**Background**

Small workshops and machine integrators pick up flat steel parts with handling machines and light robots. The parts often lie close together, so they can only be gripped from above. These users want a round lifting electromagnet from a catalogue, to fit with one screw and two wires.

**Goals**

- Holding force of 600 N on flat, clean steel at least 6 mm thick, pulled square to the face.
- Working load of 20 kg, with a factor of at least 3 against tearing off.
- At most 30 N of pull left after switch-off.
- 24 V DC and 6.5 W, switched on continuously in a 35 °C room, on a metal bracket.
- No more than 60 mm in diameter and 30 mm high, leads excepted.
- No more than 350 g.

**Constraints**

- The smallest parts are 60 mm across, and the whole working face must land on them.
- The host has a flat bracket with one central M6 screw, which enters the magnet by 7 to 9 mm. The bracket covers the magnet's back.
- The host's output gives up to 0.5 A and has its own fuse, switch and freewheel diode. Polarity is not assured.
- Two free leads, at least 150 mm long. A tug on them must not reach the winding.
- Dust and splashed coolant must not reach the winding.
- Yearly volume is 5,000.
- The maker builds small electromechanical handling tools. Its lathe has no face-grooving tool, and heat treatment is sent out.

## Design

**What the magnet has to carry**

The working load is 20 kg × 9.81 = 196 N, so 600 N gives a factor of 3.06. The mount must take the magnet's real pull, an estimated 800 N cold, because that is what it sees when a part is torn off. Nothing moves. The real work is to drive enough flux through the part, let go cleanly afterwards, and get rid of 6.5 W.

**A closed pot**

A horseshoe with two poles would lift as well, but its coil lies open to coolant and knocks and needs a housing of its own. In a pot magnet, the coil sits in a ring groove between a centre pole and an outer wall. The steel that carries the flux is also the housing.

The brief's room would allow 60 x 30 mm. At the roughly 5.5 g/cm³ of such a steel and copper body, that weighs about 470 g, which is too much. I settle on 50 x 24 mm.

With their edges broken, the centre pole has 320 mm² of face and the rim 290 mm². The pull is Φ²/2μ₀ × (1/320 + 1/290 mm²), so 600 N needs 0.48 mWb. That is 1.5 T at the pole and 1.65 T at the rim, which low-carbon steel can carry. Scaled to 40 mm, the areas fall to 0.64 and the flux densities rise by a quarter, to about 1.9 and 2.1 T. That is deep in saturation.

**Keeping the steel path wide enough**

- **Pole:** 20.5 mm in diameter, 330 mm². The mounting thread runs up into its root and leaves 302 mm², or 1.6 T. This is the tightest place inside the body.
- **Floor:** 5.5 mm thick. A floor must be a quarter of the pole's diameter, 5.1 mm, to match the pole's section where the flux turns outward.
- **Wall:** 2.5 mm thick, 373 mm².

A 6 mm workpiece offers π × 20.5 × 6 = 386 mm² round the pole, so it takes the flux too. A 3 mm sheet offers half of that and saturates.

**The coil**

At a fixed voltage, the wire's section and the mean turn set the ampere-turns. The mean turn is 100 mm. Copper wire of 0.224 mm gives 24 V × 0.0394 mm² / (0.01724 Ω·mm²/m × 0.1 m) = 550 ampere-turns cold. The turns then set the power: 36 layers of 56 make 2,016 turns, 201 m and 88 Ω, so 0.27 A and 6.5 W. Wire of 0.25 mm in the same room would draw about 10 W.

At a coil temperature of 75 °C the resistance rises to 107 Ω and about 450 ampere-turns remain. With 0.03 mm of air at each pole, the gaps use some 75 of them at 600 N, which leaves the rest for the steel. At 0.2 mm the gaps alone would ask for 500, so paint and scale cost real pull.

**Making the pot in one piece**

A tube, a disc and a core would be easy to make, but each joint lies in the flux path. A 0.03 mm gap at the pole's root costs about 35 ampere-turns. I want one piece.

The lathe cannot cut the groove, and milling it would turn about 190 g of steel into chips to leave a 176 g pot. At 5,000 a year, cold extrusion in C10C should pay for its dies, and it forms the cup with its groove. The lathe then faces and taps it, and a jig guides the drills for the lead hole and the key hole.

Cold work makes steel hold its magnetism. I estimate 40 to 60 N left after switch-off if nothing is done, against the 30 N allowed. The pot is therefore annealed by a heat treater after forming and cutting, then ground on its face and nickel plated.

**Getting the leads out of the side**

The bracket covers the back, so the leads leave through the wall. The lead hole is 3.8 mm across and centred level with the floor, so a plain floor would block its lower half. The punch therefore forms a gutter along the wall, 2 mm wide at its bottom before the corners are rounded, with 3 mm of steel below. The drill meets only plain wall. At the gutter's inner foot the floor still has 2π × 20.5 × 3 = 386 mm², more than the wall.

A nylon tube, 4 x 3 mm and 2.8 mm long, is pressed into the hole 0.2 mm tight. It ends flush outside and stands 0.3 mm into the bore, so it covers both steel edges.

**The bobbin and its wire ends**

The bobbin is moulded in PA6-GF30, with a mould core for the bore and two slides for the winding space. It slips over the pole with 0.3 mm of play. The taped splices reach a radius of 21.9 mm, just inside the 44 mm front flange. The pole centres the bobbin, which keeps them off the 45 mm bore. A round key drops into the floor and turns the lead slots toward the hole.

Each end of the fine wire is tied to a post in the rear flange and runs in a slack loop to a soldered, sleeved splice. The leads are AWG 26, which bear 2 A, and about 200 mm long. They turn through their slots and are cast into the resin, so the resin takes a tug before the splice does.

**Bought parts**

Bought in are the magnet wire, polyester tape, heat-shrink tube, solder, leads, nylon tube, silicone and black epoxy. The wire is wound here, with steel cheeks behind the flanges.

**Order of assembly and service**

1. Wind the bobbin, tape it, solder and sleeve the leads, tape again and measure the resistance.
2. Press in the nylon bush.
3. Feed the leads through it and lower the coil until the key seats.
4. Test the insulation to the pot while the coil can still come out.
5. Close the lead hole with a silicone bead and let it set, so that the epoxy cannot run out.
6. With the face up, pour epoxy to 0.3 mm below the poles. They are already ground, and proud resin would hold the work off.
7. Clean the poles, then test current, insulation, pull and release.

The magnet cannot be repaired. It is changed whole, with one screw and two wires.

**Check against the brief**

- **600 N:** to be tested. I estimate 760 N warm on 6 mm plate with a 0.03 mm gap.
- **20 kg at a factor of 3:** to be tested with the pull. The factor is 3.06 at the rated force, with the load hung centrally.
- **30 N after switch-off:** to be tested. I estimate 11 to 21 N after annealing.
- **24 V, 6.5 W:** met by calculation, 24² / 88 Ω. It draws 0.27 A of the host's 0.5 A, in either polarity.
- **60 x 30 mm:** met. The body is 50 x 24 mm, and the seal bead reaches 26.5 mm from the axis.
- **350 g:** met, at an estimated 300 g. Pot and copper make 247 g of it.
- **Parts 60 mm across:** met, with a 50 mm face.
- **M6 screw:** met for fit. The thread is full to a depth of 10 mm, and the screw enters by 9 mm at most. The cold pull of 800 N is 40 N/mm² in the screw and about 13 N/mm² in shear over 6.5 mm of thread. Strength isn't shown yet, as the preload is missing from these sums. The tightening torque that the soft, annealed thread bears must be worked out before release and printed on a sheet packed with every magnet.
- **Continuous duty at 35 °C:** to be tested. I estimate 75 °C in the coil on a metal bracket. In free air it would be about 105 °C, against 125 °C for the resin and leads.
- **Leads of 150 mm:** met, at about 200 mm. The tug is to be tested.
- **Dust and coolant:** to be tested. The bead's bond to the nylon bush is the doubtful spot.
- **5,000 a year:** not shown. The dies and mould are chosen for it, but the cost per piece and the winding time have yet to be worked out.

Some hazards stay open. The load drops if the supply fails, so the host's stop button must leave the magnet fed. Through 0.2 mm of paint I expect only 360 N, or a 12 kg working load. Sideways, only friction holds. Each of these three can drop a part on someone, so the catalogue page and the packed sheet make it a fixed condition of use that a guard fence on the host keeps people out of the area where a load can fall. A part lighter than about 3 kg may cling after switch-off, since the 30 N allowed would hold it. The host must then wipe it off against a fixed stop, as nobody may reach inside the fence, and the sheet requires this too. Fence and stop are parts of the host, and its builder lays them out to suit the machine and its loads. I have to ask the buyer whether the hosts will have both, and a stop button that leaves the magnet fed; there is no answer yet.

design.py (build123d, millimetres) builds the pieces and their assembly, and ends with product, the parts list, where each made piece names the folder of its shop programs. Its other words: bodies: what moves as one, the first standing still; joins: how the copies of a body hold; cables: drawn only; order: each copy with the way it comes from, and how far; show: about six seconds of the product at work; stands: false if it is held, hung or bolted down; mounted: what a wall, door or bench holds; part_of: the larger machine; in_place: wound, tied or threaded where it sits; carries: the load of its use; yearly: how many are made in a year; spec: the ratings, loads, sizes and flows of such a product; drives: what moves each axis; tools: tool points with their payload.

FILE: design.py
"""Round lifting electromagnet, 24 V DC, 6.5 W, holding 600 N and lifting 20 kg: a coil potted in a one-piece steel pot."""
import math

from build123d import *


# In the magnet's own frame Z runs from the back to the working face, and the leads leave along +X.

# Pot
POT_D = 50
POT_H = 24
BORE_D = 45
POLE_D = 20.5
RIM_CHAMFER = 0.4
EDGE_BREAK = 0.15
BACK_CHAMFER = 1
FLOOR = 5.5  # over a quarter of the pole's diameter, to carry its flux
FLOOR_R = 1  # at the pole's root and on the gutter's flank
# The lead hole opens into a gutter round the floor; the steel under it has more section than the wall
GUTTER_FLOOR, GUTTER_W, GUTTER_FLANK, GUTTER_R = 3, 2, 30, 0.5
LEAD_HOLE_Z = 5.5
LEAD_HOLE_D = 3.8  # 0.2 tight on the lead bush, more than drill and tube scatter
LEAD_HOLE_CHAMFER = 0.3  # lead-in for the bush
KEY_X, KEY_HOLE_D, KEY_HOLE_DEPTH = 16, 2.5, 1.5  # takes the bobbin's key
LEAD_ANGLE = 26
THREAD_D, THREAD_PITCH = 6, 1  # ISO 261 M6 x 1, class 6H, for the host's screw
THREAD_DEPTH = 10  # of full thread
TAP_DEPTH = THREAD_DEPTH + 3 * THREAD_PITCH  # with the run-out that the tap's lead leaves
TAP_DRILL_D = THREAD_D - THREAD_PITCH
TAP_DRILL_DEPTH = TAP_DEPTH + 1.5 * THREAD_PITCH
COUNTERSINK_D = 7
DRILL_POINT = 118

# Bobbin
PLAY = 0.3  # slip fit on the pole
BOBBIN_BORE = POLE_D + PLAY
BOBBIN_L = 17.2
BARREL_WALL = 1
BARREL_D = BOBBIN_BORE + 2 * BARREL_WALL
FLANGE_D, FLANGE_T = 44, 1.2  # stands beyond the taped splices and keeps them off the wall
BOBBIN_LEAD_IN = 0.8  # clears the radius at the pole's root
BOBBIN_FILLET = 0.3
BORE_DRAFT, FLANGE_DRAFT = 0.6, 1
SLOTS, SLOT_W = 6, 1  # the middle two locate the leads; each outer pair leaves a tie-off post
FLANGE_FLAT_X = 21.7  # lets the rear flange pass the lead bush
GROOVE_W, GROOVE_DEPTH = 1, 0.4  # takes the winding's start past the later layers
RESIN_NOTCHES, RESIN_NOTCH_R, RESIN_NOTCH_DEPTH = 5, 3, 1.3  # let resin in and air out
KEY_D, KEY_L, KEY_LEAD_IN = KEY_HOLE_D - 0.2, 1.2, 0.3

# Coil: 2016 turns are 201 m of wire and 88 ohms; at 24 V, 0.27 A and 550 ampere-turns.
# Calculated pull of the annealed pot on 6 mm of soft steel at a gap of 0.03: 800 N cold, 760 N hot.
# Hot, it is 560 N through 0.1 of paint or scale, 360 N through 0.2, and 470 N on a 3 mm plate.
# Estimated heat in a 35 C room: pot 65 C and coil 75 C on a metal bracket, 95 C and 105 C in free air.
VOLTS, WATTS = 24, 6.5
PULL_N = 600  # rated holding force, at which the work may tear off
LIFTING_FACTOR, GRAVITY = 3, 9.81
PAYLOAD_KG = math.floor(PULL_N / LIFTING_FACTOR / GRAVITY)  # working load, 20 kg
WIRE_D = 0.25  # over the enamel, on 0.224 of copper
LAYERS, LAYER_TURNS = 36, 56
FIRST_TURN_Z = (BOBBIN_L - (LAYER_TURNS + 0.5) * WIRE_D) / 2
WINDING_D = BARREL_D + 2 * LAYERS * WIRE_D
FRONT_FLANGE_Z = FLOOR + BOBBIN_L - FLANGE_T
TAPE_T = 0.1  # two turns
INNER_WRAP_W, OUTER_WRAP_W = 14, 12
INNER_WRAP_Z, OUTER_WRAP_Z = FRONT_FLANGE_Z - INNER_WRAP_W, FRONT_FLANGE_Z - OUTER_WRAP_W
WRAP_R = WINDING_D / 2 + TAPE_T

# Leads and splices
LEAD_D = 0.8  # AWG 26 in a thin jacket rated 125 C or more
LEAD_Y = 1  # each side of the hole's middle
LEAD_BEND_R = 3 * LEAD_D
BUSH_D, BUSH_BORE, BUSH_L = 4, 3, 2.8  # flush outside, and 0.3 past the hole's inner edge
STRAND_D, STRIP_L = 0.5, 3.5
SPLICE_L, SPLICE_Z = 4, 13
SLEEVE_D, SLEEVE_L = 1.3, 8
SLEEVE_Z = SPLICE_Z + (SPLICE_L - SLEEVE_L) / 2
SPLICE_X = math.sqrt((WRAP_R + SLEEVE_D / 2) ** 2 - LEAD_Y**2)
TAIL_BEND_R = 0.8
SLOT_PITCH, SLOT_ROOT_R = 2 * LEAD_Y, WINDING_D / 2 - WIRE_D
SLOT_YS = [(i - (SLOTS - 1) / 2) * SLOT_PITCH for i in range(SLOTS)]
TAIL_R, TAIL_Y = WRAP_R + WIRE_D / 2, LEAD_Y + SLOT_PITCH
START, FINISH = SIDES = (1, -1)  # the side of the hole on which each end of the winding lies

# Resin and seal
RESIN_RECESS = 0.3
BEAD_D, BEAD_H = 5, 1.5
LEAD_EXIT_X = POT_D / 2 + 0.5

POSE = Pos(-POT_H, 0, POT_D / 2) * Rot(X=-90 - LEAD_ANGLE) * Rot(Y=90)
BUSH_PLACE = Pos(POT_D / 2 - BUSH_L, 0, LEAD_HOLE_Z) * Rot(Y=90)
OUTWARD = Plane(POSE).x_dir
DOWN = Vector(0, 0, -1)

# Each lead is about 200 long, folded into four loops; its end passes round the hank and hangs down.
HANK = {
    FINISH: [
        (-18.6, -25.6, 37.1), (-18.1, -29.1, 35.2), (-16.1, -32.9, 32.9), (-13.2, -34.3, 30.5), (-10.2, -38.1, 31.5),
        (-9.5, -38.5, 33.6), (-10.8, -36.5, 36.9), (-16.2, -30.6, 37.6), (-17.6, -27.2, 39.4), (-18.3, -24.5, 39.3),
        (-19.9, -22.9, 36.6), (-20.5, -26.8, 32.6), (-18.4, -30.6, 31.1), (-16.6, -32.4, 29.2), (-12.8, -35.9, 31.1),
        (-12.8, -36, 33.9), (-16.8, -29.4, 36.9), (-18.2, -26.4, 37.9), (-22, -23.3, 37.1), (-23.5, -23.7, 34.6),
        (-20, -30, 32), (-17.1, -32.4, 32.1), (-15.1, -34.7, 30.6), (-11.6, -38.3, 31.9), (-11.2, -38.6, 34),
        (-12.5, -36.7, 36.8), (-16.9, -31.2, 37.7), (-18.4, -28.4, 40), (-20.3, -25.4, 39.1), (-21.1, -25.2, 35.9),
        (-19.6, -29.7, 33.7), (-16.4, -35.3, 34), (-14.9, -37.6, 32), (-13.3, -40, 32.3), (-12, -40.8, 35),
        (-12.5, -38.5, 38), (-18, -31.2, 38), (-19.4, -28.7, 39.4), (-22.2, -25.8, 39), (-22.9, -24.8, 36.2),
        (-21.8, -26.4, 33.5), (-20.3, -31.3, 35), (-19.5, -32.4, 37.8), (-18.1, -31.7, 39.3), (-16.7, -30.3, 39.4),
        (-15.9, -28.9, 38.2), (-16.4, -27.9, 35.4), (-16.8, -28.1, 33.3),
    ],
    START: [
        (-18.6, -27.4, 34.9), (-18.1, -30.9, 33.4), (-16.4, -35.3, 32.7), (-14.9, -37.3, 31), (-12.2, -39.3, 31.5),
        (-11.3, -39.9, 33.8), (-12.6, -38.2, 37), (-17.9, -30.7, 36.8), (-18.5, -28, 38.8), (-19.1, -25, 39.4),
        (-20.8, -22.9, 37.1), (-21.5, -26.7, 32), (-19.1, -29.7, 30.5), (-17.7, -33.2, 28.3), (-14, -36.8, 31.3),
        (-13.7, -36.1, 33.5), (-17.7, -29.9, 36.1), (-20.2, -27.4, 38.2), (-23.3, -23.2, 37.1), (-25.1, -23.6, 33.8),
        (-21.4, -28.1, 30.3), (-19.7, -30.9, 30.3), (-18.6, -33, 29.3), (-15.5, -35.6, 30.7), (-15, -35.6, 33.3),
        (-18.9, -31.7, 36.5), (-22.3, -27.5, 37.2), (-25.5, -22.8, 35.7), (-26.2, -22.8, 32.2), (-21.1, -30.1, 30.9),
        (-18.3, -32.6, 31.5), (-16.9, -35.1, 30.6), (-16.2, -37.1, 31.2), (-15.6, -38.2, 33.8), (-16.6, -37.1, 36.4),
        (-21.9, -30.9, 36.4), (-22.5, -28.4, 37.8), (-22.8, -27.2, 38.3), (-25.2, -24.3, 37.4), (-26.1, -24.3, 33.9),
        (-23.1, -27.7, 31.7), (-20.8, -31.1, 36.6), (-19.7, -31.4, 38.8), (-18.6, -30.8, 39.8), (-17.3, -29.6, 40),
        (-16.3, -28.2, 39), (-16.8, -26.9, 35.3), (-17.5, -27, 32.8),
    ],
}


def point_length(d):
    """Length of a twist drill's point."""
    return d / 2 / math.tan(math.radians(DRILL_POINT / 2))


def lead_way(side):
    """A lead's centre line from its splice, along the coil and out through the wall."""
    with BuildLine(Plane.XZ.offset(-side * LEAD_Y)) as way:
        FilletPolyline((SPLICE_X, SPLICE_Z), (SPLICE_X, LEAD_HOLE_Z), (LEAD_EXIT_X, LEAD_HOLE_Z), radius=LEAD_BEND_R)
    return way.wire()


def hank_way(side):
    """A lead's centre line from the seal to its stripped end."""
    start = (POSE * Pos(LEAD_EXIT_X, side * LEAD_Y, LEAD_HOLE_Z)).position
    with BuildLine() as way:
        Spline(start, *HANK[side], tangents=(OUTWARD, DOWN), tangent_scalars=(1, 1))
    return way.edge()


def winding_end(side):
    """Where the first turn starts, or the last turn ends, in the bobbin's frame."""
    layer_d = BARREL_D + WIRE_D if side == START else WINDING_D - WIRE_D
    return Vector(math.sqrt(layer_d**2 / 4 - TAIL_Y**2), side * TAIL_Y, FIRST_TURN_Z)


def tail_way(side):
    """The magnet wire from an end of the winding, round its post and in a slack loop to its splice."""
    end, top = winding_end(side) + (0, 0, FLOOR), SLEEVE_Z + SLEEVE_L
    down, up = ((math.sqrt(TAIL_R**2 - y**2), side * y) for y in (TAIL_Y, TAIL_Y + SLOT_PITCH))
    groove_z = FLOOR + FLANGE_T - GROOVE_DEPTH / 2
    run = [end]
    if side == START:
        run.append(Vector(end.X + TAIL_BEND_R, end.Y, groove_z))
    with BuildLine() as way:
        FilletPolyline(*run, (*down, groove_z), (*down, FLOOR), radius=TAIL_BEND_R)
        TangentArc((*down, FLOOR), (*up, FLOOR), tangent=(0, 0, -1))
        Line((*up, FLOOR), (*up, top))
        turn = TangentArc((*up, top), (SPLICE_X, side * LEAD_Y, top), tangent=(0, 0, 1))
        Line(turn @ 1, (SPLICE_X, side * LEAD_Y, SPLICE_Z + SPLICE_L))
    return way.wire()


def wire_room(way, d):
    """The room that a wire takes along its centre line."""
    with BuildPart() as room:
        with BuildSketch(Plane(way @ 0, z_dir=way % 0)):
            Circle(d / 2)
        sweep(path=way)
    return room.part


def groove_section(top):
    """Half section of the pot's coil groove and its gutter, up to a height."""
    foot_r = BORE_D / 2 - GUTTER_W
    brim_r = foot_r - (FLOOR - GUTTER_FLOOR) * math.tan(math.radians(GUTTER_FLANK))
    with BuildSketch(Plane.XZ) as section:
        Polygon((POLE_D / 2, FLOOR), (brim_r, FLOOR), (foot_r, GUTTER_FLOOR), (BORE_D / 2, GUTTER_FLOOR),
                (BORE_D / 2, top), (POLE_D / 2, top), align=None)
        fillet(section.vertices().filter_by_position(Axis.Y, GUTTER_FLOOR, FLOOR).sort_by(Axis.X)[:3], FLOOR_R)
        fillet(section.vertices().group_by(Axis.Y)[0].sort_by(Axis.X)[-1], GUTTER_R)
    return section.sketch


def lead_hole():
    """The countersunk hole through the wall, run out into the air at both ends."""
    hole_r, past = LEAD_HOLE_D / 2, LEAD_HOLE_CHAMFER / 2
    inner, outer = BORE_D / 2 - past, POT_D / 2 + past
    with BuildPart() as hole:
        with BuildSketch(Plane.XY.offset(LEAD_HOLE_Z)):
            Polygon((inner, 0), (outer, 0), (outer, hole_r + LEAD_HOLE_CHAMFER + past), (POT_D / 2 - LEAD_HOLE_CHAMFER, hole_r),
                    (inner, hole_r), align=None)
        revolve(axis=Axis((0, 0, LEAD_HOLE_Z), (1, 0, 0)))
    return hole.part


def window_section(outer_d):
    """Half section of the room between the bobbin's drafted flanges, out to outer_d."""
    slope = math.tan(math.radians(FLANGE_DRAFT))
    root, rim = (FLANGE_T + slope * (FLANGE_D - d) / 2 for d in (BARREL_D, outer_d))
    with BuildSketch(Plane.XZ) as section:
        Polygon((BARREL_D / 2, root), (outer_d / 2, rim), (outer_d / 2, BOBBIN_L - rim), (BARREL_D / 2, BOBBIN_L - root), align=None)
        fillet(section.vertices().group_by(Axis.X)[0], BOBBIN_FILLET)
    return section.sketch


def taut_outline(grow, z=0):
    """The outline of tape drawn taut over the coil and both sleeves, grown by a thickness."""
    coil_r, sleeve_r = WRAP_R + grow, SLEEVE_D / 2 + grow
    lift = math.atan2(LEAD_Y, SPLICE_X) + math.acos((WRAP_R - SLEEVE_D / 2) / (WRAP_R + SLEEVE_D / 2))
    normal, sleeve = Vector(math.cos(lift), math.sin(lift)), Vector(SPLICE_X, LEAD_Y)
    foot, shoulder, crest = normal * coil_r, sleeve + normal * sleeve_r, sleeve + (sleeve_r, 0)
    with BuildSketch(Plane.XY.offset(z)) as outline:
        with BuildLine():
            Line(foot, shoulder)
            RadiusArc(shoulder, crest, sleeve_r)
            mirror(about=Plane.XZ)
            Line(crest, (crest.X, -crest.Y))
            ThreePointArc(foot, (-coil_r, 0), (foot.X, -foot.Y))
        make_face()
    return outline.sketch


def make_pot():
    """Wall, floor and centre pole in one piece, so that no joint lies in the flux path."""
    groove, hole = groove_section(POT_H), lead_hole()
    with BuildPart() as pot:
        with BuildSketch():
            Circle(POT_D / 2)
        extrude(amount=POT_H)
        chamfer(pot.edges().sort_by(Axis.Z)[0], BACK_CHAMFER)
        chamfer(pot.edges().sort_by(Axis.Z)[-1], RIM_CHAMFER)
        # coil groove
        revolve(groove, axis=Axis.Z, mode=Mode.SUBTRACT)
        chamfer(pot.edges().group_by(Axis.Z)[-1].sort_by(SortBy.RADIUS)[:2], EDGE_BREAK)
        # mounting thread with its run-out
        with BuildSketch(Plane.XZ):
            Polygon((0, 0), (COUNTERSINK_D / 2, 0), (THREAD_D / 2, (COUNTERSINK_D - THREAD_D) / 2),
                    (THREAD_D / 2, TAP_DEPTH), (TAP_DRILL_D / 2, TAP_DEPTH), (TAP_DRILL_D / 2, TAP_DRILL_DEPTH),
                    (0, TAP_DRILL_DEPTH + point_length(TAP_DRILL_D)), align=None)
        revolve(axis=Axis.Z, mode=Mode.SUBTRACT)
        # lead hole
        add(hole, mode=Mode.SUBTRACT)
        # key hole
        with BuildSketch(Plane.XZ):
            with Locations((KEY_X, FLOOR)):
                Polygon((0, 0), (0, -KEY_HOLE_DEPTH - point_length(KEY_HOLE_D)), (KEY_HOLE_D / 2, -KEY_HOLE_DEPTH),
                        (KEY_HOLE_D / 2, 0), align=None)
        revolve(axis=Axis((KEY_X, 0, 0), (0, 0, 1)), mode=Mode.SUBTRACT)
    return pot.part


def make_bobbin():
    """Two-flange coil former; it stands on the pot's floor."""
    window = window_section(FLANGE_D)
    mouth_r = BOBBIN_BORE / 2 + math.tan(math.radians(BORE_DRAFT)) * BOBBIN_L
    with BuildPart() as bobbin:
        with BuildSketch(Plane.XZ) as section:
            Polygon((mouth_r, 0), (FLANGE_D / 2, 0), (FLANGE_D / 2, BOBBIN_L), (BOBBIN_BORE / 2, BOBBIN_L), align=None)
            chamfer(section.vertices().group_by(Axis.Y)[0].sort_by(Axis.X)[0], BOBBIN_LEAD_IN)
        revolve(axis=Axis.Z)
        revolve(window, axis=Axis.Z, mode=Mode.SUBTRACT)
        # lead slots, tie-off posts and start groove in the rear flange
        with BuildSketch():
            with Locations([(math.sqrt(SLOT_ROOT_R**2 - y**2), y) for y in SLOT_YS]):
                SlotOverall(FLANGE_D / 2, SLOT_W, align=(Align.MIN, Align.CENTER))
            with Locations((FLANGE_FLAT_X, 0)):
                Rectangle(SLOT_W, FLANGE_D, align=(Align.MIN, Align.CENTER))
        extrude(amount=2 * FLANGE_T, mode=Mode.SUBTRACT)
        with BuildSketch(Plane.XY.offset(FLANGE_T - GROOVE_DEPTH)):
            with Locations((0, START * TAIL_Y)):
                Rectangle(FLANGE_D / 2, GROOVE_W, align=(Align.MIN, Align.CENTER))
            Circle(BARREL_D / 2, mode=Mode.SUBTRACT)
        extrude(amount=FLANGE_T, mode=Mode.SUBTRACT)
        # resin notches in both flanges, evenly spaced with the slots
        step = 360 / (RESIN_NOTCHES + 1)
        with BuildSketch():
            with PolarLocations(FLANGE_D / 2 + RESIN_NOTCH_R - RESIN_NOTCH_DEPTH, RESIN_NOTCHES, step, 360 - step):
                Circle(RESIN_NOTCH_R)
        extrude(amount=BOBBIN_L, mode=Mode.SUBTRACT)
        # round key, which turns the lead slots to the lead hole
        with BuildSketch():
            with Locations((KEY_X, 0)):
                Circle(KEY_D / 2)
        extrude(amount=-KEY_L)
        chamfer(bobbin.edges().sort_by(Axis.Z)[0], KEY_LEAD_IN)
    return bobbin.part


def make_winding():
    """The copper, wound on the bobbin in even layers."""
    section = window_section(WINDING_D)
    with BuildPart() as winding:
        revolve(section, axis=Axis.Z)
    return winding.part


def make_inner_wrap():
    """Tape between the winding and the splices."""
    with BuildPart() as wrap:
        with BuildSketch():
            Circle(WRAP_R)
            Circle(WINDING_D / 2, mode=Mode.SUBTRACT)
        extrude(amount=INNER_WRAP_W)
    return wrap.part


def make_splice():
    """A lead's strands and the magnet wire, twisted together and soldered."""
    with BuildPart() as splice:
        with BuildSketch():
            Circle(LEAD_D / 2)
        extrude(amount=SPLICE_L)
    return splice.part


def make_splice_sleeve():
    """Heat-shrink tube, as shrunk on."""
    with BuildPart() as sleeve:
        with BuildSketch():
            Circle(SLEEVE_D / 2)
            Circle(LEAD_D / 2, mode=Mode.SUBTRACT)
        extrude(amount=SLEEVE_L)
    return sleeve.part


def make_outer_wrap():
    """Tape that ties the splices down on the coil."""
    outside, inside = taut_outline(TAPE_T), taut_outline(0)
    with BuildPart() as wrap:
        extrude(outside, OUTER_WRAP_W, dir=(0, 0, 1))
        extrude(inside, OUTER_WRAP_W, dir=(0, 0, 1), mode=Mode.SUBTRACT)
    return wrap.part


def make_lead_bush():
    """A length of nylon tube that lines the lead hole, so that the leads never touch its edges."""
    with BuildPart() as bush:
        with BuildSketch():
            Circle(BUSH_D / 2)
            Circle(BUSH_BORE / 2, mode=Mode.SUBTRACT)
        extrude(amount=BUSH_L)
    return bush.part


def make_exit_seal():
    """A bead on the wall, with the plug that it forms round both leads in the bush."""
    sag = POT_D / 2 - math.sqrt(POT_D**2 - BEAD_D**2) / 2
    dome_r = (BEAD_D**2 / 4 + (BEAD_H + sag) ** 2) / (2 * (BEAD_H + sag))
    bends = [POSE.inverse() * hank_way(side).trim_to_length(0, BEAD_H) for side in SIDES]
    leads = [wire_room(way, LEAD_D) for way in (*map(lead_way, SIDES), *bends)]
    plug, bush = lead_hole(), BUSH_PLACE * make_lead_bush()
    with BuildPart() as seal:
        with Locations((POT_D / 2 + BEAD_H - dome_r, 0, LEAD_HOLE_Z)):
            Sphere(dome_r, rotation=(0, 0, 180))
        Cylinder(POT_D / 2, 2 * POT_H, rotation=(0, 0, 180), mode=Mode.SUBTRACT)
        add(plug)
        Cylinder(BORE_D / 2, 2 * POT_H, rotation=(0, 0, 180), mode=Mode.SUBTRACT)
        add([bush, *leads], mode=Mode.SUBTRACT)
    return seal.part


def make_potting():
    """The cured resin round the taped coil and its wires."""
    groove, bobbin, wrap = groove_section(POT_H - RESIN_RECESS), make_bobbin(), taut_outline(TAPE_T, OUTER_WRAP_Z)
    wires = [wire_room(way(side), d) for way, d in ((lead_way, LEAD_D), (tail_way, WIRE_D + TAPE_T)) for side in SIDES]
    bush = BUSH_PLACE * make_lead_bush()
    with BuildPart() as potting:
        revolve(groove, axis=Axis.Z)
        # coil, tape, bush and wires
        with BuildSketch(Plane.XY.offset(FLOOR)):
            Circle(WRAP_R)
        extrude(amount=BOBBIN_L, mode=Mode.SUBTRACT)
        with Locations((0, 0, FLOOR)):
            add(bobbin, mode=Mode.SUBTRACT)
        extrude(wrap, OUTER_WRAP_W, dir=(0, 0, 1), mode=Mode.SUBTRACT)
        add([bush, *wires], mode=Mode.SUBTRACT)
    return potting.part


def through(way, step):
    """Points and directions along a cable's centre line, at most a step apart."""
    count = math.ceil(way.length / step)
    return [["magnet", list(way @ (i / count)), list(way % (i / count))] for i in range(count + 1)]


def cables(side):
    """One pole of the circuit: magnet wire, lead and tinned end."""
    tip = Vector(HANK[side][-1])
    return [
        {"d": WIRE_D, "finish": "copper", "through": through(POSE * tail_way(side), TAIL_BEND_R)},
        {"d": LEAD_D, "finish": "black plastic",
         "through": through(POSE * lead_way(side), LEAD_D) + through(hank_way(side), LEAD_BEND_R)[1:]},
        {"d": STRAND_D, "finish": "tin", "through": through(Edge.make_line(tip, tip + DOWN * STRIP_L), STRIP_L)},
    ]


if __name__ == "__main__":
    splice, sleeve = make_splice(), make_splice_sleeve()
    assembly = Compound(children=[
        POSE * make_pot(),  # Pot-1
        POSE * Location((0, 0, FLOOR)) * make_bobbin(),  # Bobbin-1
        POSE * Location((0, 0, FLOOR)) * make_winding(),  # Winding-1
        POSE * Location((0, 0, INNER_WRAP_Z)) * make_inner_wrap(),  # Inner wrap-1
        *[POSE * Location((SPLICE_X, side * LEAD_Y, SPLICE_Z)) * splice for side in SIDES],  # Splice
        *[POSE * Location((SPLICE_X, side * LEAD_Y, SLEEVE_Z)) * sleeve for side in SIDES],  # Splice sleeve
        POSE * Location((0, 0, OUTER_WRAP_Z)) * make_outer_wrap(),  # Outer wrap-1
        POSE * BUSH_PLACE * make_lead_bush(),  # Lead bush-1
        POSE * make_exit_seal(),  # Exit seal-1
        POSE * make_potting(),  # Potting-1
    ])

product = {
    "name": f"Round lifting electromagnet, {VOLTS} V DC, holding force {PULL_N} N, working load {PAYLOAD_KG} kg",
    "yearly": 5000,
    "pieces": {
        # The pot is annealed after forming and cutting, before it is ground, so that it lets the work go at switch-off
        "Pot": {"folder": "pot", "material": "cold-heading steel C10C", "finish": "nickel"},
        "Bobbin": {"folder": "bobbin", "material": "PA6-GF30", "finish": "#ece6d6 plastic"},
        # Only the wire (grade 1, class 155) is bought; the maker winds it, with steel cheeks behind the flanges
        "Winding": {"bought": f"enamelled copper wire 0.224 mm IEC 60317, wound here: coil {VOLTS} V {WATTS} W, {LAYERS * LAYER_TURNS} turns",
                    "material": "copper", "finish": "copper", "grams": 71},
        "Inner wrap": {"bought": "polyester insulating tape 14 x 0.05 mm, class B 130 C", "material": "PET", "finish": "#e3c53a plastic"},
        "Splice": {"bought": "solder Sn99.3Cu0.7", "material": "tin", "finish": "tin"},
        "Splice sleeve": {"bought": "thin-wall heat-shrink tube 1.2 / 0.6, wall 0.25, 125 C", "material": "polyolefin", "finish": "black plastic"},
        "Outer wrap": {"bought": "polyester insulating tape 12 x 0.05 mm, class B 130 C", "material": "PET", "finish": "#e3c53a plastic"},
        "Lead bush": {"bought": f"nylon tube {BUSH_D} x {BUSH_BORE} mm, cut {BUSH_L} long", "material": "PA6", "finish": "#ece6d6 plastic"},
        "Exit seal": {"bought": "neutral-cure RTV silicone sealant, translucent", "material": "silicone", "finish": "#7d8391 plastic"},
        "Potting": {"bought": "two-part epoxy potting resin, black, 125 C", "material": "epoxy", "finish": "#303138 plastic"},
    },
    "bodies": {"magnet": ["Pot-1"]},
    "joins": [
        ["Winding-1", "Bobbin-1", "linked"],
        ["Inner wrap-1", "Winding-1", "glue"],
        *[[f"Splice sleeve-{n}", f"Splice-{n}", "press"] for n in (1, 2)],
        *[[f"Splice sleeve-{n}", "Outer wrap-1", "glue"] for n in (1, 2)],
        ["Outer wrap-1", "Inner wrap-1", "glue"],
        ["Lead bush-1", "Pot-1", "press"],
        ["Exit seal-1", "Pot-1", "glue"],
        ["Exit seal-1", "Lead bush-1", "glue"],
        ["Potting-1", "Pot-1", "glue"],
        ["Potting-1", "Bobbin-1", "glue"],
    ],
    # One rail: 24 V DC, 0.27 A, either polarity, from the host's fused output, which has the switch and the freewheel diode.
    # Tinned end, lead, Splice-1, the winding's start; its finish, Splice-2, lead, tinned end. The AWG 26 leads bear 2 A.
    # There is no board or sensor. The host's stop button leaves this rail on, so that the load stays held.
    "cables": [cable for side in SIDES for cable in cables(side)],
    "order": [
        {"put": ["Pot-1"]},
        {"put": ["Lead bush-1"], "from": list(OUTWARD), "travel": 2 * BUSH_L},  # a flat punch, which stops on the wall
        {"group": "coil", "steps": [
            {"put": ["Bobbin-1"]},
            {"put": ["Winding-1"], "in_place": "wound"},  # start and finish are tied off on their posts
            {"put": ["Inner wrap-1"], "in_place": "wound"},
            {"group": "first splice", "steps": [{"put": ["Splice-1"]}, {"put": ["Splice sleeve-1"], "from": [-1, 0, 0], "travel": SLEEVE_L}]},
            {"put": ["@first splice"], "from": list(OUTWARD), "travel": SLEEVE_L},
            {"group": "second splice", "steps": [{"put": ["Splice-2"]}, {"put": ["Splice sleeve-2"], "from": [-1, 0, 0], "travel": SLEEVE_L}]},
            {"put": ["@second splice"], "from": list(OUTWARD), "travel": SLEEVE_L},
            {"put": ["Outer wrap-1"], "in_place": "wound"},  # with each lead lying in its slot
        ]},
        {"put": ["@coil"], "from": [1, 0, 0], "travel": POT_H},  # the leads go through the bush first
        {"put": ["Exit seal-1"], "in_place": "poured"},
        {"put": ["Potting-1"], "in_place": "poured"},  # face up, once the seal has set and the insulation to the pot is tested
    ],
    "drives": [],  # nothing in the magnet moves
    "show": [{"light": True, "seconds": 4}, {"light": False, "seconds": 2}],
    # The working load holds for flat, clean steel of 6 mm or more, pulled square to the face; the mount carries the whole holding force.
    "tools": [{"on": "Pot-1", "at": [0, 0, POT_D / 2], "payload_kg": PAYLOAD_KG}],
    "carries": [{"on": ["Pot-1"], "newtons": PULL_N, "way": [1, 0, 0]}],
    "stands": False,
    "mounted": ["Pot-1"],  # by the host's M6 screw and lock washer, 7 to 9 deep
    "part_of": "handling machine",
    "spec": {
        "size": [POT_H, POT_D, POT_D],  # as drawn, without the leads
        "grams": 300,
        "volts": VOLTS,
        "watts": WATTS,
        "mates": [["Pot-1", f"M{THREAD_D}"]],
    },
}
